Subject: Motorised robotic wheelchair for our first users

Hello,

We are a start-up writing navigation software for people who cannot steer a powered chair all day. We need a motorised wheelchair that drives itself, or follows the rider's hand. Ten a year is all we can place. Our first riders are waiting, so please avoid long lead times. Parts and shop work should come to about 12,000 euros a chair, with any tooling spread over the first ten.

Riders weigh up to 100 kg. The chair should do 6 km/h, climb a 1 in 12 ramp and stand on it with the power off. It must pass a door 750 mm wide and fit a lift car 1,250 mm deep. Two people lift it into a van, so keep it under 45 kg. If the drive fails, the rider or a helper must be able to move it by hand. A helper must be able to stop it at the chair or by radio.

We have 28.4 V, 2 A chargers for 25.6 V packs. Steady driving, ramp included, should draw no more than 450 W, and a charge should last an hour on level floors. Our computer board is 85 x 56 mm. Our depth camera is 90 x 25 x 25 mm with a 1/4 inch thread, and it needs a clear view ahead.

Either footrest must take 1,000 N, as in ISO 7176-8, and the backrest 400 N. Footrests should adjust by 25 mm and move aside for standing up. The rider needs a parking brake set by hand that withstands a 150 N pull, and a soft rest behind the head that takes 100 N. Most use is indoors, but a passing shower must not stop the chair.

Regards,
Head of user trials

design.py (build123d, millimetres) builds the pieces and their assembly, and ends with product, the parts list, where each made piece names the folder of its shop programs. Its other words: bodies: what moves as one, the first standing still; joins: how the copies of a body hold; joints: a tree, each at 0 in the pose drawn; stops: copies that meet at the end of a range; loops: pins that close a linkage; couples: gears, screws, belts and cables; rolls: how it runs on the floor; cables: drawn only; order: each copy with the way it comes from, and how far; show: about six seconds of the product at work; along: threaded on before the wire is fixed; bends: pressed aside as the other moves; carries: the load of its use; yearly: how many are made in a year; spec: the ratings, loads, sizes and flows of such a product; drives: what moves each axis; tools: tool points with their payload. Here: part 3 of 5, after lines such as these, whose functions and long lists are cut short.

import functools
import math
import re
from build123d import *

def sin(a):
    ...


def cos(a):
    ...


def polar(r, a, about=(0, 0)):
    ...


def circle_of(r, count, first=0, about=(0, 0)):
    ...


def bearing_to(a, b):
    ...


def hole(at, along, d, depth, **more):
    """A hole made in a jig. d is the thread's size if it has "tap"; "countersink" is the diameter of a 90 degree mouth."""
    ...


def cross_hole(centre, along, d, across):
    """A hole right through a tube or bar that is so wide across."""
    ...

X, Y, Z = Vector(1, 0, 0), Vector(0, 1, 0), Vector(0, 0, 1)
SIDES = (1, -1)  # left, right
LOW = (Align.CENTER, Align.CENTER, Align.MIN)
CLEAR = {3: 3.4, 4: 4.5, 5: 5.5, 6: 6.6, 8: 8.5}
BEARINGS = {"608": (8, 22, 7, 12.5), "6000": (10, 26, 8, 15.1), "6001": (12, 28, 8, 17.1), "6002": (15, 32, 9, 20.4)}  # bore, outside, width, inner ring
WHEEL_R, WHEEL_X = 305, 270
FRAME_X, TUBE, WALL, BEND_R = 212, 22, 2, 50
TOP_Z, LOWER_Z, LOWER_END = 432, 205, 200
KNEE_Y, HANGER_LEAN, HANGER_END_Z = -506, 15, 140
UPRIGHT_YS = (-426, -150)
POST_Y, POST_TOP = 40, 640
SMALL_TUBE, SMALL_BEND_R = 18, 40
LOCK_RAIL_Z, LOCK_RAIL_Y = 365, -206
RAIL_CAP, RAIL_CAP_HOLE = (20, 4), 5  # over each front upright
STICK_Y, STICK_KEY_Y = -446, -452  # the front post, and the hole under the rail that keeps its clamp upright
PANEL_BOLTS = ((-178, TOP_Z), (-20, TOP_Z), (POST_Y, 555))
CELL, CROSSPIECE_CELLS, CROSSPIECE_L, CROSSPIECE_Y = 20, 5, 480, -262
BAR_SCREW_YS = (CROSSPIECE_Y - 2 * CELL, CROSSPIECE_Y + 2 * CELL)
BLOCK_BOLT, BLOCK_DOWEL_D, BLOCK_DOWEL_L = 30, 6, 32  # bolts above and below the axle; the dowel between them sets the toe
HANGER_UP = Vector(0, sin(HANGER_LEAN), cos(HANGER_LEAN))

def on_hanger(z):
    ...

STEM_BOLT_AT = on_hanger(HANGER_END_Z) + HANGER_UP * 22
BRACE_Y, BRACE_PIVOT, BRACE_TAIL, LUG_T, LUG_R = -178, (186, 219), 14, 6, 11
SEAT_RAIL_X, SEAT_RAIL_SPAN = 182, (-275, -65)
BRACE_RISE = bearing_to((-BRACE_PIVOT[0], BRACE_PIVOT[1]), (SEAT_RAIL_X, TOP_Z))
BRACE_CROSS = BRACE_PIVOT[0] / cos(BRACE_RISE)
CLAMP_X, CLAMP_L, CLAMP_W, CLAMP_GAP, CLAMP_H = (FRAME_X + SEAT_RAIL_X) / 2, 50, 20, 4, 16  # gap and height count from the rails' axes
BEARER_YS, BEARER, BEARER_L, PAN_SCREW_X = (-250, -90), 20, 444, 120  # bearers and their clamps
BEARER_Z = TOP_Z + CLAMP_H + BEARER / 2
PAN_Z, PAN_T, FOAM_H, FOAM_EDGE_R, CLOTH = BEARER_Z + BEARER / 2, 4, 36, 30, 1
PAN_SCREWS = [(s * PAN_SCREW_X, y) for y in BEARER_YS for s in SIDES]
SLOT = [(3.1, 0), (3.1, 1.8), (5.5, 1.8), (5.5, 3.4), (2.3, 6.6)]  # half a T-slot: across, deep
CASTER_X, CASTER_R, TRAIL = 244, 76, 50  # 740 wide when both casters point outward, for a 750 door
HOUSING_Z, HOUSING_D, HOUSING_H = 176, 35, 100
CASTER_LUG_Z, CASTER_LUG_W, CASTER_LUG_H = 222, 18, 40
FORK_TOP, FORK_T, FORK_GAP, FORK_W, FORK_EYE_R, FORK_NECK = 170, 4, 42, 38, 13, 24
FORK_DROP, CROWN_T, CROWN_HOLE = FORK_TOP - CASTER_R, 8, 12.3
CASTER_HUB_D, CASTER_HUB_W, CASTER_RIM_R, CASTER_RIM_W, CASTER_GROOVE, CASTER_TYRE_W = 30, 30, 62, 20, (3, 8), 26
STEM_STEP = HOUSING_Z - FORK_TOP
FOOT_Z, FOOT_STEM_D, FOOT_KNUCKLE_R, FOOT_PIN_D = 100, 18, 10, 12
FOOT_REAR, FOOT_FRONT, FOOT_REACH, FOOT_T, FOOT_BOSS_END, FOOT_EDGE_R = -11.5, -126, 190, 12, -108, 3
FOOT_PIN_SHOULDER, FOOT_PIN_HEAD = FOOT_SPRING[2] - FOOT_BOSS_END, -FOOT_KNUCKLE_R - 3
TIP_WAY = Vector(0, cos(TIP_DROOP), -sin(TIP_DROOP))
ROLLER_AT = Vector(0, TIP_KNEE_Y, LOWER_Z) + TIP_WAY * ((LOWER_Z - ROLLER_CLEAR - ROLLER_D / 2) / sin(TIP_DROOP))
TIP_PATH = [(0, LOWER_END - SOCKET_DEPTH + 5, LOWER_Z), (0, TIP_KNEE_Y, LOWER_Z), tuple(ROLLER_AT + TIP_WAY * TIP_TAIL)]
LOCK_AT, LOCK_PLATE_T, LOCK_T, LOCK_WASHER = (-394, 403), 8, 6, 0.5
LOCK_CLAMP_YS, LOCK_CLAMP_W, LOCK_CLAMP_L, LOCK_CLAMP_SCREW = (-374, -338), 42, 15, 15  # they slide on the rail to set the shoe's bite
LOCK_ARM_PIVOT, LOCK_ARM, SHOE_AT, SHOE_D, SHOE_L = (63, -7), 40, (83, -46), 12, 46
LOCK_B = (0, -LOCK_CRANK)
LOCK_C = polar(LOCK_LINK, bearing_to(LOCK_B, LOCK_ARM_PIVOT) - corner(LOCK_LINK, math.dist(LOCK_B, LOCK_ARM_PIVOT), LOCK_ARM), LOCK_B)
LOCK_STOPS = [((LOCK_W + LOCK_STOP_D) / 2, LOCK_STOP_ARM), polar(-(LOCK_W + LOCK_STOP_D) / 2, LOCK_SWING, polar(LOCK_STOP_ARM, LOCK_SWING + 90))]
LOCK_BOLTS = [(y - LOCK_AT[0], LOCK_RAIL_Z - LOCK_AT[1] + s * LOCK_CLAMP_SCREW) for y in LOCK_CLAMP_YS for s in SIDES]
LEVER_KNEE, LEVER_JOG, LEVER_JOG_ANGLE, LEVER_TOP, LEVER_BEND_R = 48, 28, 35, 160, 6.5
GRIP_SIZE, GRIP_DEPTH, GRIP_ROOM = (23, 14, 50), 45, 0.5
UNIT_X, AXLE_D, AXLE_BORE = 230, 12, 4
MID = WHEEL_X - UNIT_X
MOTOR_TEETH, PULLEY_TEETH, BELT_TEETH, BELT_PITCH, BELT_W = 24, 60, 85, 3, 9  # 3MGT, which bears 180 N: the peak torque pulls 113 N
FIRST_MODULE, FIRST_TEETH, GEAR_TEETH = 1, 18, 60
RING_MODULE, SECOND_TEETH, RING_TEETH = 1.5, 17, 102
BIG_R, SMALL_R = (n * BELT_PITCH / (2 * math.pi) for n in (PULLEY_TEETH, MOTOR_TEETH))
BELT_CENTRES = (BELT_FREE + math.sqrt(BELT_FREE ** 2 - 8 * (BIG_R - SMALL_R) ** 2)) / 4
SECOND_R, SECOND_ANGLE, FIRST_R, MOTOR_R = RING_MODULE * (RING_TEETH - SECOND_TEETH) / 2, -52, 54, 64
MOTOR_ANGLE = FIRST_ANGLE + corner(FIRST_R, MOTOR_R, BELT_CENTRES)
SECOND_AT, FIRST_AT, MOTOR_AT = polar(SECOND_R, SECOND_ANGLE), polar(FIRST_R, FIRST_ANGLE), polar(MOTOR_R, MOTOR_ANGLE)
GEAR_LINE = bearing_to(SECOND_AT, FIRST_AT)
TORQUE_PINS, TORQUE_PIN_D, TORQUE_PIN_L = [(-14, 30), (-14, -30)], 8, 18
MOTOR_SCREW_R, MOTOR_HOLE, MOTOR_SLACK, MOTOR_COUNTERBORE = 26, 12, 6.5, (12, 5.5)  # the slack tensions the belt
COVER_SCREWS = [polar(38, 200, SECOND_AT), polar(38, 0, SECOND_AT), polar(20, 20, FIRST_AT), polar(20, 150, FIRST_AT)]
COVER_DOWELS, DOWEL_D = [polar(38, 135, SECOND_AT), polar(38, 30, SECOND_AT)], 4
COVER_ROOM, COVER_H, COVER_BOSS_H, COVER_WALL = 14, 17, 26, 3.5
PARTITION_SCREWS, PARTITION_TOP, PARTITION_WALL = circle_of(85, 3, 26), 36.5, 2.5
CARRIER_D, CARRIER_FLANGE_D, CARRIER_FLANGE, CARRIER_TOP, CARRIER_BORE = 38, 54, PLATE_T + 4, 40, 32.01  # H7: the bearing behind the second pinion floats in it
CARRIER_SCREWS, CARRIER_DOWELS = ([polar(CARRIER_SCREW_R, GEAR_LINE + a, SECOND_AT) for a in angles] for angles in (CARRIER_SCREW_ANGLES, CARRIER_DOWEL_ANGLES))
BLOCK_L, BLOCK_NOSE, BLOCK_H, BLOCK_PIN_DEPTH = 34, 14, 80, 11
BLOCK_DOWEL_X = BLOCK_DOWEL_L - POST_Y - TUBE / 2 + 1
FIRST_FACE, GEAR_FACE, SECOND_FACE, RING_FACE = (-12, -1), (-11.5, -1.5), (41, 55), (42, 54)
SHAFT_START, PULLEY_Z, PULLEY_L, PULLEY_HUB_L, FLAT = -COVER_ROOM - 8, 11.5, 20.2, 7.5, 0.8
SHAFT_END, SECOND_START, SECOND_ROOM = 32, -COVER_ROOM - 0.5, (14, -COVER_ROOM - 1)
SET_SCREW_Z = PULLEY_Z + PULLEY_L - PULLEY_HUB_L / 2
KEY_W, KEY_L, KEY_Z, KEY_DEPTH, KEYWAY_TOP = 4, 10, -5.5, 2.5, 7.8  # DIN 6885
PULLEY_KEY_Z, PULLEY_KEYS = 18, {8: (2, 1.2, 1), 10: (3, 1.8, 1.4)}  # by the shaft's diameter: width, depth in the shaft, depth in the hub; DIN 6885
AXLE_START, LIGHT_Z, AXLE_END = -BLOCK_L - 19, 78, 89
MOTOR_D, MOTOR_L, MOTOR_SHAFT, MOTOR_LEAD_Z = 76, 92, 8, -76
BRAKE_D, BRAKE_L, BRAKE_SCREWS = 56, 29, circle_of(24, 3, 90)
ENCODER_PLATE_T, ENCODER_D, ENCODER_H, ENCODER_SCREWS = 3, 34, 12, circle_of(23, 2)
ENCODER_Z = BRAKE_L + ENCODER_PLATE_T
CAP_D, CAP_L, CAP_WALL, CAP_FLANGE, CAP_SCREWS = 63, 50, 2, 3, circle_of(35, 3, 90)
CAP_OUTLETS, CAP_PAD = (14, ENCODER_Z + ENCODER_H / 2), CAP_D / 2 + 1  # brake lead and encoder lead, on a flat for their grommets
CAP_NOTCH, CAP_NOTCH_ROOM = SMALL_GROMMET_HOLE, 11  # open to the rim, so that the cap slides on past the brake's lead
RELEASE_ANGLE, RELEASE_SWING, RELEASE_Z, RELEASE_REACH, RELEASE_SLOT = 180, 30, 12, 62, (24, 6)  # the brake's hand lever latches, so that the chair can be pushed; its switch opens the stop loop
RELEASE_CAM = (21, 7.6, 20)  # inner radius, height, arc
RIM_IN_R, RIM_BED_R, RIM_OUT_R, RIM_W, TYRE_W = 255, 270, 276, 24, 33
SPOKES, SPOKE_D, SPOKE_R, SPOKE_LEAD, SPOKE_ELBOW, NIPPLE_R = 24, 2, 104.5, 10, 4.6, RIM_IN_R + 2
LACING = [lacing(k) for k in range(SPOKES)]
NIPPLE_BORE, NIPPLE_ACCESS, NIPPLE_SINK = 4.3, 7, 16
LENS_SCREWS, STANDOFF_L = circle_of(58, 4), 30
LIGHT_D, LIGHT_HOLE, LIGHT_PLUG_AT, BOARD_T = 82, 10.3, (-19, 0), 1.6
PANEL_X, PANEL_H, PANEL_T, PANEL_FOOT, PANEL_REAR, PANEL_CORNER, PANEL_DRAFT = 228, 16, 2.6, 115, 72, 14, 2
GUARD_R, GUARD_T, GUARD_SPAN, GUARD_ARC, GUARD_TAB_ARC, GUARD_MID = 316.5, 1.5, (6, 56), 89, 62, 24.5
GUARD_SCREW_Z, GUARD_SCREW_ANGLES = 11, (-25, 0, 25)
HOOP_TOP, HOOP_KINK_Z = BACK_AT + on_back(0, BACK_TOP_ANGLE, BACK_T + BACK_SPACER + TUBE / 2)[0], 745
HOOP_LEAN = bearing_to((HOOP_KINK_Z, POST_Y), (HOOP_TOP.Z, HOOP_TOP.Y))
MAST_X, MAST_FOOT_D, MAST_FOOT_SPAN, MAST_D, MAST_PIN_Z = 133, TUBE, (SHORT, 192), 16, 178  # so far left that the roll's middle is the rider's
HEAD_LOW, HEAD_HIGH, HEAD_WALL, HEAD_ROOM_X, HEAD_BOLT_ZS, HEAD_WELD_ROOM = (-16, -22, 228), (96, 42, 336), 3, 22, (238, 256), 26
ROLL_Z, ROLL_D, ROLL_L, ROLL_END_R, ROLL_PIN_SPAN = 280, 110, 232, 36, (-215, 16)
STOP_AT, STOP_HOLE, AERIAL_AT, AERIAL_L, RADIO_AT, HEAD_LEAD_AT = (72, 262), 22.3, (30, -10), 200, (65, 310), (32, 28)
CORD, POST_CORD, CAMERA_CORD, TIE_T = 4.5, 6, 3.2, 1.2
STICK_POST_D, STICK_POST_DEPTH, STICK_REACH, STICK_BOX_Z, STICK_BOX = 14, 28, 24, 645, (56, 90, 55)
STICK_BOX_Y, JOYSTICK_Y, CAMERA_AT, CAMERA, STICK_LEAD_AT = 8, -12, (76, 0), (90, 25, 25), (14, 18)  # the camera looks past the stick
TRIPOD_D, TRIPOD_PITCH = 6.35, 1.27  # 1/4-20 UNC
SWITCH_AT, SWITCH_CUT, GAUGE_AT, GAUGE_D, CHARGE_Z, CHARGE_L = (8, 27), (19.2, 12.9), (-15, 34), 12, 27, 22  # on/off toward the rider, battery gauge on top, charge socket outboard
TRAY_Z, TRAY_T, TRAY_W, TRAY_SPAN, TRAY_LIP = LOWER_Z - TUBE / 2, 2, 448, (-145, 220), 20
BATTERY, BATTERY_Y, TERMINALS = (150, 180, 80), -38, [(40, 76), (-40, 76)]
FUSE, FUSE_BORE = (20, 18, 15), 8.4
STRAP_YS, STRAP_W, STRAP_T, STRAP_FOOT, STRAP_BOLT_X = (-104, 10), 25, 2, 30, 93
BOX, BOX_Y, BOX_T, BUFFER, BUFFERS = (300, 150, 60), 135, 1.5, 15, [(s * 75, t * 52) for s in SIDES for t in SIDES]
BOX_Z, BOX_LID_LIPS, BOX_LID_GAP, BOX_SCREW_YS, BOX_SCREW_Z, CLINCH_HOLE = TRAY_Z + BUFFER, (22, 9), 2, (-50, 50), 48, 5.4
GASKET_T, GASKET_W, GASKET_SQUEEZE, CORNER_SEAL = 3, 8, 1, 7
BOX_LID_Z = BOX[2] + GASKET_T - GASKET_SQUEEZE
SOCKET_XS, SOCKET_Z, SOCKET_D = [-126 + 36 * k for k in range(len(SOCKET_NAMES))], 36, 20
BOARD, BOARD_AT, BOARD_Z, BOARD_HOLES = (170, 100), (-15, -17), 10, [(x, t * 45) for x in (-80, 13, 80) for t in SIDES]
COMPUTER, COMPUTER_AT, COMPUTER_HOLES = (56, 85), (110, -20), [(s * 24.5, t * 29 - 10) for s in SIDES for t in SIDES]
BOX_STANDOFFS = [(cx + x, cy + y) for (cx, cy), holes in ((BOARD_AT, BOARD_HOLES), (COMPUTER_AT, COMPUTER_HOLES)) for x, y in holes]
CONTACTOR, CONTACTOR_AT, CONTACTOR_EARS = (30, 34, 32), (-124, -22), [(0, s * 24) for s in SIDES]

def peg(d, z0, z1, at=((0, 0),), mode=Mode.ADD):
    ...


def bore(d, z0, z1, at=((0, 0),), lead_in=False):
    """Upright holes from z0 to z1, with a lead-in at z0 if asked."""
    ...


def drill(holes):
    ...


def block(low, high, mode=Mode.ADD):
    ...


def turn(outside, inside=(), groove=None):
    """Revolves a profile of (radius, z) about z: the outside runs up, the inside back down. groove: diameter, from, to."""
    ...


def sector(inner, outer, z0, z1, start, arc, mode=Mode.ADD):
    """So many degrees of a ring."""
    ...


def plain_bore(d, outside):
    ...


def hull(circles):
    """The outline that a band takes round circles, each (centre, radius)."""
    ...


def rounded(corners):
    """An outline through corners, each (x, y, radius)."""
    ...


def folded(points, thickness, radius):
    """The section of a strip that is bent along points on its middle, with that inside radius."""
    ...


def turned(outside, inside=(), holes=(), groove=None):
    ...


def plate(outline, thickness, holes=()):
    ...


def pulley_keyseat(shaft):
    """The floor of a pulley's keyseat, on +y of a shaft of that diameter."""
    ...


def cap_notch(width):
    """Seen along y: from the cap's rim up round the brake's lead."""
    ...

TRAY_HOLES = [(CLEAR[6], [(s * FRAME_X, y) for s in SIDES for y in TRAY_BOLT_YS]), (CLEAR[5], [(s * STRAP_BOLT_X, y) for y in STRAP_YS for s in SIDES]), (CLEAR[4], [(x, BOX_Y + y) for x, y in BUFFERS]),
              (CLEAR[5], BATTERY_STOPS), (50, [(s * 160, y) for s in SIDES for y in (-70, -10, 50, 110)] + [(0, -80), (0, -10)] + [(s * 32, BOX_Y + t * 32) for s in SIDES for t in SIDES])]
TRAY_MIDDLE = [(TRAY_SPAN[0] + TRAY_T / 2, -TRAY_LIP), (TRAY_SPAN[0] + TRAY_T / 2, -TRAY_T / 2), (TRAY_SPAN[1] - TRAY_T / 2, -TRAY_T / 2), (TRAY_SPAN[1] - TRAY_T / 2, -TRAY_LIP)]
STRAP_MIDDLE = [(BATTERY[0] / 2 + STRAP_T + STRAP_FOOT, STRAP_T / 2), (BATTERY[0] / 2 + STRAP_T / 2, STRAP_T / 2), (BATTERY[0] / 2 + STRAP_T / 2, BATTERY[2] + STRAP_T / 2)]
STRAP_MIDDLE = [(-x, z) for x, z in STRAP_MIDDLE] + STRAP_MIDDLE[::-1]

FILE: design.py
BOX_FLOOR_HOLES = [(CLEAR[4], BUFFERS), (4.2, BOX_STANDOFFS), (CLEAR[4], [(CONTACTOR_AT[0] + x, CONTACTOR_AT[1] + y) for x, y in CONTACTOR_EARS])]
BOX_CORNER = 2 * BOX_T + 1  # the bends stop so far short of the corners
BOX_WINGS = (BOX[1] / 2 - BOX_T - 0.5, BOX[0] / 2)  # above them the side walls, and the front and rear, reach out to close the corners
BOX_LID_HALF = [size / 2 + BOX_LID_GAP + BOX_T for size in BOX[:2]]


def box_walls(k):
    """The floor with its side walls (0), or with its front and rear (1)."""
    x = (BOX[k] - BOX_T) / 2
    return [(-x, BOX[2]), (-x, BOX_T / 2), (x, BOX_T / 2), (x, BOX[2])]


def lid_lips(k):
    """The lid with its side lips (0), or with those in front and behind (1)."""
    x, top, low = BOX_LID_HALF[k] - BOX_T / 2, BOX_LID_Z + BOX_T / 2, BOX[2] - BOX_LID_LIPS[k]
    return [(-x, low), (-x, top), (x, top), (x, low)]


def make_tray():
    with BuildPart() as tray:
        extrude(Plane.YZ * folded(TRAY_MIDDLE, TRAY_T, TRAY_T), amount=TRAY_W / 2, both=True)
        for d, places in TRAY_HOLES:
            bore(d, 0, -TRAY_T, places)
    return tray.part


def make_battery_strap():
    with BuildPart() as strap:
        extrude(Plane.XZ * folded(STRAP_MIDDLE, STRAP_T, STRAP_T), amount=STRAP_W / 2, both=True)
        bore(CLEAR[5], 0, STRAP_T, [(s * STRAP_BOLT_X, 0) for s in SIDES])
    return strap.part


def make_control_box():
    with BuildPart() as box:
        extrude(Plane.XZ * folded(box_walls(0), BOX_T, BOX_T), amount=BOX[1] / 2 - BOX_CORNER, both=True)
        extrude(Plane.YZ * folded(box_walls(1), BOX_T, BOX_T), amount=BOX[0] / 2 - BOX_CORNER, both=True)
        for s in SIDES:
            block((s * BOX[0] / 2, -BOX_WINGS[0], BOX_CORNER), (s * (BOX[0] / 2 - BOX_T), BOX_WINGS[0], BOX[2]))
            block((-BOX_WINGS[1], s * BOX[1] / 2, BOX_CORNER), (BOX_WINGS[1], s * (BOX[1] / 2 - BOX_T), BOX[2]))
        for d, places in BOX_FLOOR_HOLES:
            bore(d, 0, BOX_T, places)
        drill([*[hole((x, BOX[1] / 2, SOCKET_Z), -Y, SOCKET_D + 0.2, BOX_T) for x in SOCKET_XS], *[cross_hole((0, y, BOX_SCREW_Z), X, CLINCH_HOLE, BOX[0]) for y in BOX_SCREW_YS]])
    return box.part


def make_box_lid():
    with BuildPart() as lid:
        extrude(Plane.XZ * folded(lid_lips(0), BOX_T, BOX_T), amount=BOX_LID_HALF[1] - BOX_CORNER, both=True)
        extrude(Plane.YZ * folded(lid_lips(1), BOX_T, BOX_T), amount=BOX_LID_HALF[0] - BOX_CORNER, both=True)
        drill([cross_hole((0, y, BOX_SCREW_Z), X, CLEAR[4], 2 * BOX_LID_HALF[0]) for y in BOX_SCREW_YS])
    return lid.part


def lid_gasket_outline():
    with BuildSketch() as outline:
        RectangleRounded(BOX[0] + 1, BOX[1] + 1, 1)
        RectangleRounded(BOX[0] + 1 - 2 * GASKET_W, BOX[1] + 1 - 2 * GASKET_W, 3, mode=Mode.SUBTRACT)
    return outline.sketch


def make_lid_gasket():
    """The walls' edges sink a third of the way into it."""
    return plate(lid_gasket_outline(), GASKET_T)


def make_control_board():
    with BuildPart() as board:
        Box(*BOARD, BOARD_T, align=LOW)
        bore(3.2, 0, BOARD_T, BOARD_HOLES)
    return board.part


# ======== bought parts, modelled simply

CAP_HEADS = {3: (5.5, 3, 2.5), 4: (7, 4, 3), 5: (8.5, 5, 4), 6: (10, 6, 5), 8: (13, 8, 6)}  # diameter, height, key
BUTTON_HEADS = {3: (5.7, 1.65, 2), 4: (7.6, 2.2, 2.5), 5: (9.5, 2.75, 3), 6: (10.5, 3.3, 4), 8: (14, 4.4, 5)}
NUTS = {4: (7, 3.2, 5), 5: (8, 4.7, 6.2), 6: (10, 5.2, 7), 8: (13, 6.8, 9.2), 10: (16, 8.4, 11.4), 12: (18, 10.8, 14.4)}  # across flats, hexagon, with its insert
WASHERS = {5: (5.3, 10, 1), 6: (6.4, 12, 1.6), 8: (8.4, 15, 1.6), 10: (10.5, 20, 2), 12: (13, 24, 2.5)}


def hexagon(flats, z0, z1, mode=Mode.ADD):
    with BuildSketch(Plane.XY.offset(min(z0, z1))) as section:
        RegularPolygon(flats / 2, 6, major_radius=False)
    extrude(section.sketch, amount=abs(z1 - z0), mode=mode)


def sleeve(inside, outside, length, low=0):
    with BuildPart() as ring:
        peg(outside, low, low + length)
        bore(inside, low, low + length)
    return ring.part

@functools.cache
def standard(name):
    """A screw, nut, washer or pin, by its standard's name."""
    kind, size = name.split()
    d, length = ([float(n) for n in re.findall(r"[\d.]+", size)] + [0])[:2]
    shank = [(0.39 * d, -length), (d / 2, 0.11 * d - length)]
    with BuildPart() as part:
        if kind == "ISO4762":
            head, high, key = CAP_HEADS[d]
            turn([*shank, (d / 2, 0), (head / 2, 0), (head / 2, 0.9 * high), (0.45 * head, high)])
            hexagon(key, 0.45 * high, high, Mode.SUBTRACT)
        elif kind in ("ISO7380", "TAPPING"):
            head, high, key = BUTTON_HEADS[d] if kind == "ISO7380" else (5.5, 2.4, 1.8)
            turn([*shank, (d / 2, 0), (head / 2, 0), (head / 2, 0.15 * high), (0.44 * head, 0.45 * high), (0.22 * head, high)])
            hexagon(key, 0.35 * high, high, Mode.SUBTRACT)
        elif kind == "ISO10642":
            turn([*shank, (d / 2, -0.62 * d), (1.12 * d, 0)])
            hexagon(0.6 * d, -0.44 * d, 0, Mode.SUBTRACT)
        elif kind == "ISO4017":
            turn([*shank, (d / 2, 0)])
            hexagon(NUTS[d][0], 0, 0.66 * d)
        elif kind == "ISO4026":
            turn([*shank, (d / 2, 0)])
            hexagon(d / 2, -0.4 * length, 0, Mode.SUBTRACT)
        elif kind == "ISO2338":
            turn([(d / 2 - 0.4, 0), (d / 2, 0.8), (d / 2, length - 0.8), (d / 2 - 0.4, length)])
        elif kind in ("ISO10511", "ISO4035"):
            flats, high, full = NUTS[d]
            hexagon(flats, 0, high if kind == "ISO10511" else d / 2)
            if kind == "ISO10511":
                turn([(0.47 * flats, high), (0.4 * flats, full)])
            bore(d, 0, full)
        elif kind == "DIN315":
            turn([(d, 0), (0.8 * d, 1.3 * d)])
            extrude(Plane.XZ * hull([((s * 1.8 * d, 1.9 * d), 0.7 * d) for s in SIDES] + [((0, 0.9 * d), 0.6 * d)]), amount=1, both=True)
            bore(1.6 * d, 1.3 * d, 3 * d)
            bore(d, 0, 3 * d)
        elif kind in ("ISO7089", "NYLON", "DIN137"):
            add(sleeve(*WASHERS[d][:2], 0.5 if kind == "DIN137" else WASHERS[d][2]))
        elif kind == "STANDOFF":
            add(sleeve(d, d + 1.2, length))
        elif kind == "CLINCH":
            turn([(2.7, -0.9), (2.7, 0), (3.95, 0), (3.95, 2)], [(d / 2, 2), (d / 2, -0.9)])
    return part.part


def inner_ring(name):
    d, _, w, split = BEARINGS[name]
    return turned([(split / 2, 0), (split / 2, w)], [(d / 2 + 0.3, w), (d / 2, w - 0.3), (d / 2, 0.3), (d / 2 + 0.3, 0)])


def outer_ring(name):
    _, d, w, split = BEARINGS[name]
    return turned([(d / 2 - 0.3, 0), (d / 2, 0.3), (d / 2, w - 0.3), (d / 2 - 0.3, w)], [(split / 2 + 0.05, w), (split / 2 + 0.05, 0)])


def circlip(groove, lug, back):
    inner, gap, wide, eye = groove / 2, 3.3, 3.4, 1.7
    across = (gap + wide) / 2
    with BuildPart() as ring:
        with BuildSketch() as flat:
            with Locations((0, 0.2 * back)):
                Circle(inner + 0.8 * back)
            with Locations(*[(s * across, -0.6 * inner) for s in SIDES]):
                Rectangle(wide, inner + lug, align=(Align.CENTER, Align.MAX))
            Circle(inner + lug, mode=Mode.INTERSECT)
            Circle(inner, mode=Mode.SUBTRACT)
            Rectangle(gap, inner + 2 * lug, align=(Align.CENTER, Align.MAX), mode=Mode.SUBTRACT)
            fillet(flat.vertices(), 0.15 * back)
            with Locations(*[(s * across, -math.sqrt((inner + lug - eye) ** 2 - across ** 2)) for s in SIDES]):
                Circle(eye / 2, mode=Mode.SUBTRACT)
        extrude(amount=1)
    return ring.part


def parallel_key(width):
    with BuildPart() as key:
        with BuildSketch():
            SlotOverall(KEY_L, width)
        extrude(amount=width)
        chamfer(key.faces().sort_by(Axis.Z)[0].edges() + key.faces().sort_by(Axis.Z)[-1].edges(), 0.2)
    return key.part


def tube_plug(outside, square=False):
    """A head on a hollow stem with four ribs."""
    with BuildPart() as plug:
        for inset, z, height, mode in ((0, 0, 3, Mode.ADD), (WALL + 1, -11, 11, Mode.ADD), *[(WALL, -2.5 * k, 1, Mode.ADD) for k in range(1, 5)], (WALL + 2.2, -11, 11, Mode.SUBTRACT)):
            size = outside - 2 * inset
            if square:
                block((-size / 2, -size / 2, z), (size / 2, size / 2, z + height), mode)
            else:
                peg(size, z, z + height, mode=mode)
        fillet(plug.edges().group_by(Axis.Z)[-1], 1.5)
    return plug.part


def grommet(d, inside, wall):
    """A flange outside, and a tapered lip that snaps in behind the wall."""
    r = d / 2
    out = [(r + 2, -2), (r + 2, 0), (r, 0), (r, wall), (r + 0.6, wall), (r - 0.4, wall + 2)]
    return turned(out, plain_bore(inside, out))


def slot_grommet():
    """Sits on the brake's lead; the cap's notch slides into its groove."""
    with BuildPart() as rubber:
        for width, y, thickness in ((CAP_NOTCH + 4, -CAP_PAD - 1.5, 1.5), (CAP_NOTCH, -CAP_PAD, CAP_WALL), (CAP_NOTCH + 2.4, CAP_WALL - CAP_PAD, 1.2)):
            extrude(Pos(0, y) * cap_notch(width), amount=thickness, dir=Y)
        drill([hole((0, 0, CAP_OUTLETS[0]), -Y, 3.5, CAP_D)])
    return rubber.part


def rail_cap():
    r, stem = RAIL_CAP[0] / 2, RAIL_CAP_HOLE / 2
    with BuildPart() as cap:
        turn([(stem - 1, -7), (stem + 0.5, -3.6), (stem, -3.6), (stem, 0), (r, 0), (r, RAIL_CAP[1])])
        fillet(cap.edges().group_by(Axis.Z)[-1], 3)
    return cap.part


def corner_seal():
    """A fillet of sealant up an inside corner of the box, over its slit and the gap between its bends."""
    with BuildPart() as bead:
        Box(2 * CORNER_SEAL, 2 * CORNER_SEAL, BOX[2] - BOX_T, align=Align.MIN)
        fillet(bead.edges().group_by(Axis.Z)[0], BOX_T)
        extrude(rounded([(0, 0, 0), (CORNER_SEAL, 0, 0), (0, CORNER_SEAL, 0)]), amount=BOX[2], dir=Z, mode=Mode.INTERSECT)
    return bead.part


def camera_screw():
    with BuildPart() as screw:
        turn([(TRIPOD_D / 2 - 0.7, -16), (TRIPOD_D / 2, -15.3), (TRIPOD_D / 2, 0), (8, 0), (8, 2.5), (7, 3.5)])
        hexagon(4, 1, 3.5, Mode.SUBTRACT)
    return screw.part


def slot_nut():
    with BuildPart() as nut:
        with BuildSketch(Plane.YZ):
            Polygon((-5.2, 0), (5.2, 0), (5.2, 1.5), (3.2, 3.6), (-3.2, 3.6), (-5.2, 1.5), align=None)
        extrude(amount=7, both=True)
        bore(5, 0, 4)
    return nut.part


def hexagon_standoff():
    with BuildPart() as standoff:
        peg(8.26, 0, STANDOFF_L)
        chamfer(standoff.edges().filter_by(GeomType.CIRCLE), 0.56)
        with BuildSketch():
            RegularPolygon(3.5, 6, major_radius=False, rotation=30)
        extrude(amount=STANDOFF_L, mode=Mode.INTERSECT)
        bore(4, STANDOFF_L, STANDOFF_L - 8)
        peg(3.09, 0, -1.05)
        peg(4, -1.05, -8)
        chamfer(standoff.edges().group_by(Axis.Z)[0], 0.42)
    return standoff.part


def cable_tie(cords=0, outer=CORD, tail=0):
    """Round a frame tube and the cords that lie on its -x side, so deep, the outer one so thick."""
    r = TUBE / 2
    with BuildPart() as tie:
        for grow, mode in ((TIE_T, Mode.ADD), (0, Mode.SUBTRACT)):
            with BuildSketch():
                add(hull([((0, 0), r + grow), ((outer / 2 - r - cords, 0), outer / 2 + grow)])) if cords else Circle(r + grow)
            extrude(amount=2.4, both=True, mode=mode)
        block((r + 0.5, -3, -3.5), (r + 6, 3, 3.5))
        if tail:
            block((r + 6, -TIE_T / 2, -2.4), (r + 6 + tail, TIE_T / 2, 2.4))
    return tie.part


def drive_tyre():
    with BuildPart() as tyre:
        with BuildSketch(Plane.XZ):
            with Locations((WHEEL_R - TYRE_W / 2, MID)):
                Circle(TYRE_W / 2)
                with PolarLocations(TYRE_W / 2, 4, -33, 88):
                    Rectangle(2.4, 1.4, mode=Mode.SUBTRACT)
            with Locations((0, MID)):
                Rectangle(2 * RIM_OUT_R, TYRE_W, mode=Mode.SUBTRACT)
            with Locations((RIM_BED_R, MID)):
                Rectangle(TYRE_W / 2, RIM_W - 4, align=(Align.MIN, Align.CENTER))
        revolve(axis=Axis.Z)
    return tyre.part


def caster_tyre():
    with BuildPart() as tyre:
        with BuildSketch(Plane.XZ) as section:
            with Locations((CASTER_RIM_R, 0)):
                Rectangle(CASTER_R - CASTER_RIM_R, CASTER_TYRE_W, align=(Align.MIN, Align.CENTER))
            fillet(section.vertices().group_by(Axis.X)[-1], 11)
            with Locations((CASTER_RIM_R, 0)):
                Rectangle(*CASTER_GROOVE, align=(Align.MAX, Align.CENTER))
        revolve(axis=Axis.Z)
    return tyre.part


SPOKE_RUN = LACING[1][3] - LACING[1][0]
SPOKE_END = Vector(math.hypot(SPOKE_RUN.X, SPOKE_RUN.Y), 0, SPOKE_RUN.Z)


def spoke():
    with BuildPart() as wire:
        with BuildLine() as path:
            FilletPolyline((0, 0, 0), (0, 0, SPOKE_ELBOW), SPOKE_END, radius=SPOKE_D)
        with BuildSketch():
            Circle(SPOKE_D / 2)
        sweep(path=path.wire())
        turn([(1.4, -1.3), (2, -0.5), (2, 0)])
    return wire.part


def nipple():
    seat = -0.8 - (NIPPLE_ACCESS / 2 - 2) * cos(59) / sin(59) + 1.6
    out = [(2, -11), (2, seat), (3.2, seat + 1.2 * cos(59) / sin(59)), (3.2, 2), (2, 3)]
    return turned(out, plain_bore(SPOKE_D, out))


def pulley(teeth, flange, hub, shaft, screw):
    r, flange_t = teeth * BELT_PITCH / (2 * math.pi) - 0.38, 1.2
    top = PULLEY_L - PULLEY_HUB_L
    with BuildPart() as wheel:
        with BuildSketch():
            Circle(r)
            with PolarLocations(r + 0.7, teeth):
                SlotOverall(4, 2.2, mode=Mode.SUBTRACT)
        extrude(amount=top)
        if flange:
            peg(flange, 0, flange_t)
            peg(flange, top - flange_t, top)
        peg(hub, top, PULLEY_L)
        bore(shaft, 0, PULLEY_L)
        width, _, depth = PULLEY_KEYS[shaft]
        block((-width / 2, 0, 0), (width / 2, shaft / 2 + depth, PULLEY_L), Mode.SUBTRACT)
        drill([hole((0, 0, PULLEY_L - PULLEY_HUB_L / 2), X, screw, hub)])
    return wheel.part


# How the train stands, from the ring gear back to the motor.
SECOND_TURN = SECOND_ANGLE * (1 - RING_TEETH / SECOND_TEETH)
FIRST_TURN = GEAR_LINE + 180 + 180 / FIRST_TEETH - (SECOND_TURN - GEAR_LINE) * GEAR_TEETH / FIRST_TEETH
BELT_LINE, BELT_SLANT = bearing_to(FIRST_AT, MOTOR_AT), math.degrees(math.asin((BIG_R - SMALL_R) / BELT_CENTRES))
BELT_RUN = BELT_CENTRES * cos(BELT_SLANT)
BELT_PHASE = math.radians(90 - BELT_SLANT - FIRST_TURN + BELT_LINE) * BIG_R % BELT_PITCH
MOTOR_TURN = BELT_LINE + 90 - BELT_SLANT - math.degrees((BELT_PHASE - BELT_RUN) / SMALL_R)


def on_belt(s, h):
    """The point s along the belt, clockwise from where it leaves the large pulley, and h outside its pitch line."""
    up, small = 90 - BELT_SLANT, math.radians(180 - 2 * BELT_SLANT) * SMALL_R
    if s < BELT_RUN:
        return polar(s, -BELT_SLANT, polar(BIG_R + h, up))
    if s < BELT_RUN + small:
        return polar(SMALL_R + h, up - math.degrees((s - BELT_RUN) / SMALL_R), (BELT_CENTRES, 0))
    if s < 2 * BELT_RUN + small:
        return polar(s - BELT_RUN - small, 180 + BELT_SLANT, polar(SMALL_R + h, -up, (BELT_CENTRES, 0)))
    return polar(BIG_R + h, -up - math.degrees((s - 2 * BELT_RUN - small) / BIG_R))


def belt():
    tooth = [(-1.05, -0.38), (-0.55, -1.35), (0.55, -1.35), (1.05, -0.38)]
    inside = [on_belt((BELT_PHASE + k * BELT_PITCH + u) % (BELT_TEETH * BELT_PITCH), h) for k in range(BELT_TEETH) for u, h in tooth]
    back = hull([((0, 0), BIG_R + 0.8), ((BELT_CENTRES, 0), SMALL_R + 0.8)])
    return plate(Face(back.face().outer_wire(), [Wire.make_polygon(inside)]), BELT_W)


def motor_can():
    with BuildPart() as can:
        turn([(MOTOR_D / 2, -MOTOR_L), (MOTOR_D / 2, 22 - MOTOR_L), (MOTOR_D / 2 - 1, 22 - MOTOR_L), (MOTOR_D / 2 - 1, -12), (MOTOR_D / 2, -12), (MOTOR_D / 2, 0)])
        block((1 - MOTOR_D / 2, -7, MOTOR_LEAD_Z - 5), (-3 - MOTOR_D / 2, 7, MOTOR_LEAD_Z + 5))
        bore(52, -14, 14 - MOTOR_L)
        bore(MOTOR_SHAFT + 0.06, 0, -MOTOR_L)
        bore(5, 0, -10, MOTOR_FRONT_HOLES)
        bore(3, -MOTOR_L, 10 - MOTOR_L, MOTOR_REAR_HOLES)
    return can.part


MOTOR_FRONT_HOLES = circle_of(MOTOR_SCREW_R, 4, MOTOR_ANGLE + 45)
MOTOR_REAR_HOLES = [(y, x) for x, y in BRAKE_SCREWS + CAP_SCREWS]


def motor_armature():
    with BuildPart() as armature:
        peg(MOTOR_SHAFT, -MOTOR_L - ENCODER_Z - ENCODER_H + 3, SHAFT_END)
        block((MOTOR_SHAFT / 2 - 0.5, -4, SHAFT_END - PULLEY_HUB_L), (5, 4, SHAFT_END), Mode.SUBTRACT)
        extrude(pulley_keyseat(MOTOR_SHAFT), amount=KEY_W, dir=Y, mode=Mode.SUBTRACT)
        peg(51, -16, 16 - MOTOR_L)
        peg(12, -14.1, 14.1 - MOTOR_L)
    return armature.part


def brake_body():
    with BuildPart() as body:
        peg(BRAKE_D, 5, 8)
        peg(BRAKE_D, 8.15, BRAKE_L)
        peg(5.5, 0, 9, BRAKE_SCREWS)
        bore(15, 0, BRAKE_L)
        bore(3.2, 0, BRAKE_L, BRAKE_SCREWS)
        inner, high, arc = RELEASE_CAM
        sector(inner - 0.05, BRAKE_D, 8, RELEASE_Z + high / 2 + 0.05, RELEASE_ANGLE - RELEASE_SWING - arc / 2, RELEASE_SWING + arc, Mode.SUBTRACT)
    return body.part


def brake_cam():
    """Lifts the brake and latches at the end of its swing; its ramps, detent and switch lie inside the brake"""
    inner, high, arc = RELEASE_CAM
    with BuildPart() as cam:
        sector(inner, BRAKE_D / 2, RELEASE_Z - high / 2, RELEASE_Z + high / 2, RELEASE_ANGLE - arc / 2, arc)
        drill([hole((*polar(BRAKE_D / 2, RELEASE_ANGLE), RELEASE_Z), polar(-1, RELEASE_ANGLE), 4, BRAKE_D / 2 - inner + 1)])
    return cam.part


def brake_lever():
    return turned([(2, BRAKE_D / 2 - 6), (2, RELEASE_REACH - 14), (4, RELEASE_REACH - 12), (5, RELEASE_REACH - 2), (3, RELEASE_REACH)])


def brake_disc():
    return turned([(20, 0.05), (20, 4.95), (7, 4.95), (7, 10)], [(MOTOR_SHAFT / 2, 10), (MOTOR_SHAFT / 2, 0.05)])


def encoder_body():
    with BuildPart() as body:
        peg(ENCODER_D, 0, ENCODER_H)
        extrude(hull([(p, 4) for p in ENCODER_SCREWS] + [((0, 0), 12)]), amount=3, dir=Z)
        bore(ENCODER_D - 6, 2, ENCODER_H - 2)
        bore(MOTOR_SHAFT + 1, 0, 2)
        bore(3.2, 0, 3, ENCODER_SCREWS)
    return body.part


def encoder_disc():
    return turned([(13, 3), (13, 4), (6, 4), (6, 9)], [(MOTOR_SHAFT / 2, 9), (MOTOR_SHAFT / 2, 3)])


def battery():
    with BuildPart() as pack:
        Box(*BATTERY, align=LOW)
        fillet(pack.edges().filter_by(Axis.Y).group_by(Axis.Z)[-1], STRAP_T)
        peg(14, BATTERY[2], BATTERY[2] + 3, TERMINALS)
        bore(6, BATTERY[2] + 3, BATTERY[2] - 10, TERMINALS)
    return pack.part


def terminal_fuse():
    with BuildPart() as fuse:
        Box(*FUSE, align=LOW)
        bore(FUSE_BORE, 0, FUSE[2])
    return fuse.part


def fuse_bush():
    """Keeps the screw off the lug, so that all current passes the fuse."""
    out = [(4.1, -6), (4.1, 0), (6.5, 0), (6.5, 1.5)]
    return turned(out, plain_bore(6.2, out))


def fuse_boot():
    w, l, h = FUSE
    with BuildPart() as boot:
        block((-w / 2 - 1.5, -l / 2 - 1.5, 5), (w / 2 + 1.5, l / 2 + 1.5, h + 11))
        block((-5.2, 0, h - 1.7), (5.2, 20, h + 8.7))
        block((-w / 2, -l / 2, 0), (w / 2, l / 2, h + 9.5), Mode.SUBTRACT)
        block((-3.7, 0, h - 0.2), (3.7, 20, h + 7.2), Mode.SUBTRACT)
    return boot.part


def ring_terminal(eye):
    with BuildPart() as lug:
        extrude(hull([((0, 0), eye / 2 + 2.8), ((0, 8.5), 3.5)]), amount=1, dir=Z)
        block((-3.5, 9, 0), (3.5, 20, 7))
        bore(eye, 0, 1)
    return lug.part


def rubber_buffer():
    with BuildPart() as buffer:
        peg(BUFFER, 0, BUFFER)
        peg(4, -10, 0)
        bore(4, BUFFER, BUFFER - 6)
    return buffer.part


def computer():
    with BuildPart() as board:
        Box(*COMPUTER, BOARD_T, align=LOW)
        block((-20, -30, BOARD_T), (20, 10, 12))
        block((-26, 24, BOARD_T), (26, COMPUTER[1] / 2, 17))
        bore(3.2, 0, BOARD_T, COMPUTER_HOLES)
    return board.part


def contactor():
    with BuildPart() as relay:
        Box(*CONTACTOR, align=LOW)
        extrude(hull([(p, 6) for p in CONTACTOR_EARS]), amount=2, dir=Z)
        bore(CLEAR[4], 0, 2, CONTACTOR_EARS)
        peg(6, CONTACTOR[2], CONTACTOR[2] + 4, [(s * 8, t * 9) for s in SIDES for t in SIDES])
    return relay.part


def panel_socket():
    return turned([(SOCKET_D / 2, -10), (SOCKET_D / 2, 0), (12.5, 0), (12.5, 2), (SOCKET_D / 2, 2), (SOCKET_D / 2, 11)])


def panel_nut(d, flats):
    with BuildPart() as nut:
        hexagon(flats, 0, 3)
        bore(d, 0, 3)
    return nut.part


def cable_plug():
    return turned([(12, 3), (12, 15), (9.5, 15), (9.5, 28), (7, 36)], [(0, 36), (0, 11), (SOCKET_D / 2, 11), (SOCKET_D / 2, 3)])


def axle_socket():
    return turned([(2.5, -5), (2.5, 0), (3.5, 0), (3.5, 2), (2.5, 2), (2.5, 7)])


def axle_plug():
    return turned([(3.3, 2.5), (3.3, 9), (2.9, 9), (2.9, 17), (2, 22)], [(0, 22), (0, 7), (2.5, 7), (2.5, 2.5)])


def charge_socket():
    """With its cap on."""
    return turned([(11, -CHARGE_L), (11, 0), (13.5, 0), (13.5, 2), (11, 2), (11, 4), (10, 5)])


def battery_gauge():
    return turned([(GAUGE_D / 2, -14), (GAUGE_D / 2, 0), (7.5, 0), (7.5, 1.5), (5, 2.5)])


def rocker_switch():
    with BuildPart() as switch:
        block((-9.5, -6.35, -11), (9.5, 6.35, 0))
        block((-10.5, -7.5, 0), (10.5, 7.5, 2))
        block((-8.3, -5, 2), (8.3, 5, 4.5))
        block((-3.9, -2.4, -17), (3.9, 2.4, -11))
        block((-10.1, -2.5, -HEAD_WALL - 1.5), (10.1, 2.5, -HEAD_WALL))
    return switch.part


def stop_body():
    with BuildPart() as body:
        peg(29.5, 0, 11)
        fillet(body.edges().group_by(Axis.Z)[-1], 1.2)
        peg(22, 0, -13)
        bore(18.34, 11, 5)
    return body.part


def stop_head():
    with BuildPart() as head:
        peg(40, 20, 39)
        fillet(head.edges().group_by(Axis.Z)[-1], 9.5)
        fillet(head.edges().group_by(Axis.Z)[0], 1.5)
        peg(18.04, 10.2, 36.2)
    return head.part


def stop_nut():
    with BuildPart() as nut:
        peg(29, -2, -8)
        bore(2.9, -2, -8, circle_of(14.5, 12))
        bore(22, -2, -8)
    return nut.part


def stop_contacts():
    with BuildPart() as contacts:
        block((-14.75, -14.75, -19), (14.75, 14.75, -13))
        fillet(contacts.edges().filter_by(Axis.Z), 2)
        for s in SIDES:
            block((s * 0.15, -19, -47), (s * 9.85, 19, -19))
            for t in SIDES:
                block((s * 2.75, t * 13, -41.25), (s * 7.25, t * 19, -36.75), Mode.SUBTRACT)
                bore(6.5, -47, -44, [(s * 5, t * 14)])
                peg(5.5, -46, -43.6, [(s * 5, t * 14)])
    return contacts.part


def radio():
    with BuildPart() as case:
        Box(50, 30, 16, align=LOW)
    return case.part


def aerial():
    return turned([(3, -9), (3, 0), (6.5, 0), (6.5, 14), (5, 18), (4.5, AERIAL_L - 2), (3, AERIAL_L)])


def joystick():
    with BuildPart() as stick:
        with BuildSketch():
            RectangleRounded(44, 44, 7)
        extrude(amount=26)
        fillet(stick.edges().group_by(Axis.Z)[-1], 3)
        turn([(11, -12), (11, 26), (13, 26), (11, 33), (7, 36), (7, 41), (4, 44), (4, 72), (5.5, 80), (5.5, 92), (3, 95)])
    return stick.part


def camera():
    with BuildPart() as case:
        with BuildSketch(Plane.XZ):
            with Locations((0, CAMERA[2] / 2)):
                RectangleRounded(CAMERA[0], CAMERA[2], 5)
        extrude(amount=CAMERA[1] / 2, both=True)
        drill([hole((x, -CAMERA[1] / 2, CAMERA[2] / 2), Y, 9, 1) for x in (-16, 8, 32)])
        bore(TRIPOD_D, 0, 8)
    return case.part


# ======== where every copy stands: left before right. A screw's, nut's or washer's z points the way it comes from

def facing(point, z, x=None):
    return Location(Plane(point, x_dir=x, z_dir=z))


def both(place):
    """place(side) gives one place or a list of them."""
    return [p for s in SIDES for p in (place(s) if isinstance(place(s), list) else [place(s)])]


def within(frames, *places):
    return [frame * p for frame in frames for p in places]


def up(points, z):
    return [Pos(x, y, z) for x, y in points]


def down(points, z):
    return [facing((x, y, z), -Z) for x, y in points]


def outward(x, points):
    """On each side at x from the middle, at (y, z), facing out."""
    return both(lambda s: [facing((s * x, y, z), X * s) for y, z in points])


def inward(x, points):
    return both(lambda s: [facing((s * x, y, z), X * -s) for y, z in points])


def lock(*points):
    return [(LOCK_AT[0] + u, LOCK_AT[1] + v) for u, v in points]


def lock_flat(x, thickness, at=(0, 0), turn=0):
    """A flat piece of the lock serves both sides, turned over."""
    return both(lambda s: facing((x if s > 0 else -x - thickness, *lock(at)[0]), X, Y) * Rot(0, 0, turn))


HERE, R = (0, 0), TUBE / 2
FRAMES = both(lambda s: Pos(s * FRAME_X, 0, 0))
UNITS = both(lambda s: facing((s * UNIT_X, 0, WHEEL_R), X * s, -Y))
FIRSTS, SECONDS, ROTORS = (within(UNITS, Pos(*c) * Rot(0, 0, a)) for c, a in ((FIRST_AT, FIRST_TURN), (SECOND_AT, SECOND_TURN), (MOTOR_AT, MOTOR_TURN)))
TAILS = within(UNITS, facing((*MOTOR_AT, -MOTOR_L), -Z, Y))
SWIVELS = both(lambda s: Pos(s * CASTER_X, UPRIGHT_YS[0], FORK_TOP))
CASTERS = both(lambda s: facing((s * CASTER_X, UPRIGHT_YS[0] + TRAIL, CASTER_R), X * s, -Y) * Rot(0, 0, 35))
FEET = within(FRAMES, Pos(on_hanger(FOOT_Z)) * Rot(-HANGER_LEAN, 0, 0))
FOOT_PINS = within(FEET, facing((0, 0, 0), -Y))
ROLLERS = inward(FRAME_X - SMALL_TUBE / 2, [(ROLLER_AT.Y, ROLLER_AT.Z)])
PANELS = both(lambda s: facing((s * PANEL_X, 0, WHEEL_R), X * s, Y * s))
GUARDS = [panel * Rot(0, 0, s * GUARD_MID) for panel, s in zip(PANELS, SIDES)]
MAST = [Pos(MAST_X, HOOP_TOP.Y, HOOP_TOP.Z) * Rot(-HOOP_LEAN, 0, 0)]
ROLL = within(MAST, facing((HEAD_LOW[0] - 1, 0, ROLL_Z), -X, -Z))
STOP = within(MAST, facing((STOP_AT[0], HEAD_LOW[1], STOP_AT[1]), -Y, X))
STICK_FOOT, STICK = [Pos(-FRAME_X, STICK_Y, TOP_Z)], [Pos(-FRAME_X, STICK_Y - STICK_REACH, STICK_BOX_Z)]
CHARGE, GAUGE = within(STICK, facing((-STICK_BOX[0] / 2, STICK_LEAD_AT[1], CHARGE_Z), -X)), within(STICK, Pos(*GAUGE_AT, STICK_BOX[2]))
CONTROL, PACK = [Pos(0, BOX_Y, BOX_Z)], [Pos(0, BATTERY_Y, TRAY_Z)]
PLUS, MINUS = within(PACK, *up(TERMINALS, BATTERY[2] + 3))
BRACE_YS = [BRACE_Y - s * (LUG_T + TUBE) / 2 for s in SIDES]
BRACE_CROSS_Z = BRACE_PIVOT[1] + BRACE_CROSS * sin(BRACE_RISE)
LOCK_X = FRAME_X + CLAMP_H
LEVER_X = LOCK_X + LOCK_PLATE_T + LOCK_WASHER
LINK_X = LEVER_X + LOCK_T + LOCK_WASHER
PIVOTS = [(LEVER_X, HERE), (LEVER_X, LOCK_ARM_PIVOT), (LINK_X, LOCK_B), (LINK_X, LOCK_C)]
CLAMPS = [(s * CLAMP_X, y) for y in BEARER_YS for s in SIDES]
SOCKETS = within(CONTROL, *[facing((x, BOX[1] / 2, SOCKET_Z), Y, X) for x in SOCKET_XS])
UNDER_RAIL = [facing((0, y, LOWER_Z - R - below), -Z) for y, below in zip(BAR_SCREW_YS, (CELL, 0))]
EARS = BOX_FLOOR_HOLES[2][1]


def pivot_places(dx):
    return both(lambda s: [facing((s * (x + dx), *lock(p)[0]), X * s) for x, p in PIVOTS])


AT = {
    "Top rail": FRAMES, "Lower rail": FRAMES, "Lock rail": FRAMES,
    "Front upright": within(FRAMES, Pos(0, UPRIGHT_YS[0], 0)), "Upright": within(FRAMES, Pos(0, UPRIGHT_YS[1], 0)),
    "Back post": within(FRAMES, Pos(0, POST_Y, 0)), "Rail cap": within(FRAMES, Pos(0, UPRIGHT_YS[0], TOP_Z + R)),
    "Caster housing": within(SWIVELS, Pos(0, 0, STEM_STEP)),
    "Caster lug": both(lambda s: facing((s * FRAME_X, UPRIGHT_YS[0], CASTER_LUG_Z), Z, X * s)),
    "Brace lug": both(lambda s: facing((s * FRAME_X, BRACE_Y + s * LUG_T / 2, LOWER_Z), Y * -s, X * s)),
    "Cross brace": [Pos(s * BRACE_PIVOT[0], y, BRACE_PIVOT[1]) * Rot(0, s * (BRACE_RISE - 90), 0) for s, y in zip(SIDES, BRACE_YS)],
    "Seat rail": both(lambda s: facing((-s * SEAT_RAIL_X, 0, TOP_Z), Y)),
    "Rail plug": both(lambda s: [facing((-s * SEAT_RAIL_X, y, TOP_Z), way) for y, way in zip(SEAT_RAIL_SPAN, (-Y, Y))]),
    "Brace bolt": both(lambda s: facing((s * BRACE_PIVOT[0], BRACE_Y - LUG_T / 2 - TUBE * (s > 0), BRACE_PIVOT[1]), -Y)),
    "Brace nut": both(lambda s: facing((s * BRACE_PIVOT[0], BRACE_Y + LUG_T / 2 + TUBE * (s < 0), BRACE_PIVOT[1]), Y)),
    "Centre bolt": [facing((0, BRACE_YS[0] - R, BRACE_CROSS_Z), -Y)],
    "Centre spacer": [facing((0, BRACE_YS[0] + R, BRACE_CROSS_Z), Y)],
    "Centre nut": [facing((0, BRACE_YS[1] + R, BRACE_CROSS_Z), Y)],
    "Rail clamp": [facing((x, y + s * CLAMP_W / 2, TOP_Z), Y * -s, X) for s in SIDES for x, y in CLAMPS],
    "Seat bearer": [Pos(0, y, BEARER_Z) for y in BEARER_YS],
    "Bearer plug": both(lambda s: [facing((s * BEARER_L / 2, y, BEARER_Z), X * s, Y) for y in BEARER_YS]),
    "Clamp bolt": up(CLAMPS, TOP_Z + CLAMP_H + WALL), "Clamp nut": down(CLAMPS, TOP_Z - CLAMP_H),
    "Seat pan": [Pos(0, 0, PAN_Z)], "Pan screw": up(PAN_SCREWS, PAN_Z + PAN_T), "Pan nut": down(PAN_SCREWS, PAN_Z - WALL),
    "Cushion": [Pos(0, 0, PAN_Z + PAN_T)], "Cushion cover": [Pos(0, 0, PAN_Z + PAN_T)],
    "Crosspiece": [facing((0, CROSSPIECE_Y, LOWER_Z + R + CELL / 2), X, Y)],
    "Clamp bar": [facing((0, BAR_SCREW_YS[0], LOWER_Z - R - CELL / 2), X, Y)],
    "Slot nut": within(FRAMES, *[Pos(0, y, LOWER_Z + R + SLOT[1][1]) for y in BAR_SCREW_YS]),
    "Bar washer": within(FRAMES, *UNDER_RAIL), "Bar screw": within(FRAMES, UNDER_RAIL[0] * Pos(0, 0, 2)), "Crosspiece screw": within(FRAMES, UNDER_RAIL[1] * Pos(0, 0, 2)),
    # casters
    "Fork crown": within(SWIVELS, Pos(0, 0, -CROWN_T)), "Fork leg": within(SWIVELS, *[facing((x, 0, 0), X, Y) for x in (FORK_GAP / 2, -FORK_GAP / 2 - FORK_T)]),
    "Caster stem": SWIVELS, "Stem collar": SWIVELS, "Stem spacer": within(SWIVELS, Pos(0, 0, STEM_STEP + 8)),
    "Stem bearing": within(SWIVELS, facing((0, 0, STEM_STEP + 8), -Z), Pos(0, 0, STEM_STEP + HOUSING_H - 8)),
    "Stem washer": within(SWIVELS, Pos(0, 0, STEM_STEP + HOUSING_H)), "Stem nut": within(SWIVELS, Pos(0, 0, STEM_STEP + HOUSING_H + 2)),
    "Caster wheel": CASTERS, "Caster tyre": CASTERS,
    "Caster bearing": within(CASTERS, facing((0, 0, 7 - CASTER_HUB_W / 2), -Z), Pos(0, 0, CASTER_HUB_W / 2 - 7)),
    "Bearing spacer": within(CASTERS, Pos(0, 0, 7 - CASTER_HUB_W / 2)),
    "Fork spacer": within(CASTERS, facing((0, 0, -CASTER_HUB_W / 2), -Z), Pos(0, 0, CASTER_HUB_W / 2)),
    "Caster bolt": within(CASTERS, Pos(0, 0, FORK_GAP / 2 + FORK_T)), "Caster nut": within(CASTERS, *down([HERE], -FORK_GAP / 2 - FORK_T)),
    # footrests and anti-tip arms
    "Foot stem": FEET, "Foot pin": FOOT_PINS, "Left footplate": FEET[:1], "Right footplate": FEET[1:],
    "Foot washer": within(FOOT_PINS, Pos(0, 0, FOOT_KNUCKLE_R)), "Foot spring": within(FOOT_PINS, Pos(0, 0, -FOOT_BOSS_END)),
    "Pin washer": within(FOOT_PINS, Pos(0, 0, FOOT_PIN_SHOULDER)), "Pin nut": within(FOOT_PINS, Pos(0, 0, FOOT_PIN_SHOULDER + 2)),
    "Hanger bolt": outward(FRAME_X + R, [(STEM_BOLT_AT.Y, STEM_BOLT_AT.Z)]), "Hanger nut": inward(FRAME_X - R, [(STEM_BOLT_AT.Y, STEM_BOLT_AT.Z)]),
    "Hanger tie": [FRAMES[1] * facing(on_hanger(358), HANGER_UP, X)],
    "Anti-tip arm": FRAMES, "Arm plug": within(FRAMES, facing(TIP_PATH[-1], TIP_WAY)), "Anti-tip roller": within(ROLLERS, Pos(0, 0, 2.1)), "Roller bush": within(ROLLERS, Pos(0, 0, 1.6)),
    "Roller washer": within(ROLLERS, Pos(), Pos(0, 0, 21.6)), "Roller nut": within(ROLLERS, Pos(0, 0, 23.2)), "Roller bolt": within(ROLLERS, *down([HERE], -SMALL_TUBE)),
    # parking locks
    "Lock clamp": within(FRAMES, *[facing((0, y - s * LOCK_CLAMP_L / 2, LOCK_RAIL_Z), Y * s, Z) for y in LOCK_CLAMP_YS for s in SIDES]),
    "Lock washer": inward(FRAME_X - CLAMP_H, lock(*LOCK_BOLTS)), "Lock screw": inward(FRAME_X - CLAMP_H - 1, lock(*LOCK_BOLTS)),
    "Lock plate": lock_flat(LOCK_X, LOCK_PLATE_T), "Lock stop": outward(LOCK_X + LOCK_WASHER, lock(*LOCK_STOPS)),
    "Lock lever": both(lambda s: facing((s * LEVER_X, *LOCK_AT), X * s, Y * s)),
    "Lock grip": both(lambda s: facing((s * (LEVER_X + LEVER_JOG + LOCK_T / 2), *lock((0, LEVER_TOP - GRIP_DEPTH))[0]), Z, Y)),
    "Lock arm": lock_flat(LEVER_X, LOCK_T), "Lock link": lock_flat(LINK_X, LOCK_T, LOCK_B, bearing_to(LOCK_B, LOCK_C)),

    "Lock shoe": outward(LEVER_X + LOCK_T, lock(SHOE_AT)),
    "Lock pivot": pivot_places(-LOCK_WASHER), "Pivot washer": pivot_places(-LOCK_WASHER), "Pivot spring": pivot_places(LOCK_T),
    # side panels
    "Left panel": PANELS[:1], "Right panel": PANELS[1:], "Mudguard": GUARDS,
    "Guard screw": within(GUARDS, *[facing((*polar(GUARD_R + GUARD_T + PANEL_T + 0.3, 90 + a), GUARD_SCREW_Z), polar(1, 90 + a)) for a in GUARD_SCREW_ANGLES]),
    "Guard nut": within(GUARDS, *[facing((*polar(GUARD_R - 0.02, 90 + a), GUARD_SCREW_Z), polar(-1, 90 + a), Z) for a in GUARD_SCREW_ANGLES]),
    "Panel bolt": inward(FRAME_X - R, PANEL_BOLTS), "Panel spacer": outward(FRAME_X + R, PANEL_BOLTS), "Panel nut": outward(PANEL_X + PANEL_T, PANEL_BOLTS),
    # hub drives
    "Axle block": UNITS, "Block bolt": within(UNITS, *[facing((-POST_Y - R, s * BLOCK_BOLT, FRAME_X - UNIT_X), -X) for s in SIDES]),
    "Block dowel": within(UNITS, facing((BLOCK_DOWEL_X, 0, FRAME_X - UNIT_X), -X)), "Axle socket": within(UNITS, *down([HERE], AXLE_START)), "Axle plug": within(UNITS, *down([HERE], AXLE_START)),
    "Axle washer": within(UNITS, *down([HERE], -BLOCK_L)), "Axle nut": within(UNITS, *down([HERE], -BLOCK_L - 2.5)),
    "Fixed plate": UNITS, "Axle": UNITS, "Gear cover": UNITS, "Partition": UNITS,
    "Torque pin": within(UNITS, *down(TORQUE_PINS, TORQUE_PIN_L / 2)), "Cover dowel": within(UNITS, *down(COVER_DOWELS, 8)),
    "Cover screw": within(UNITS, *down(COVER_SCREWS, -COVER_H)), "Partition screw": within(UNITS, *up(PARTITION_SCREWS, PARTITION_TOP)),
    "First bearing": within(UNITS, *down([FIRST_AT], 8), Pos(*FIRST_AT, SHAFT_START)),
    "Second bearing": within(UNITS, *down([SECOND_AT], 8)), "Pinion bearing": within(UNITS, *down([SECOND_AT], CARRIER_TOP)),
    "Pinion carrier": within(UNITS, Pos(*SECOND_AT) * Rot(0, 0, GEAR_LINE)), "Carrier dowel": within(UNITS, *down(CARRIER_DOWELS, 16)), "Carrier screw": within(UNITS, *up(CARRIER_SCREWS, CARRIER_FLANGE)),
    "Large pulley key": within(FIRSTS, facing(pulley_keyseat(10).center(), Y, Z)), "Small pulley key": within(ROTORS, facing(pulley_keyseat(MOTOR_SHAFT).center(), Y, Z)),
    "First shaft": FIRSTS, "Large pulley": within(FIRSTS, Pos(0, 0, PULLEY_Z)), "Large pulley screw": within(FIRSTS, facing((15 - FLAT, 0, SET_SCREW_Z), X)),
    "Second shaft": SECONDS,
    "Gear": SECONDS, "Gear key": within(SECONDS, facing((6 - KEY_DEPTH, 0, KEY_Z), X, Z)), "Gear clip": within(SECONDS, *down([HERE], GEAR_FACE[0])),
    "Belt": within(UNITS, Pos(*FIRST_AT, PULLEY_Z + 1.85) * Rot(0, 0, BELT_LINE)),
    "Motor": within(UNITS, Pos(*MOTOR_AT)), "Armature": ROTORS,
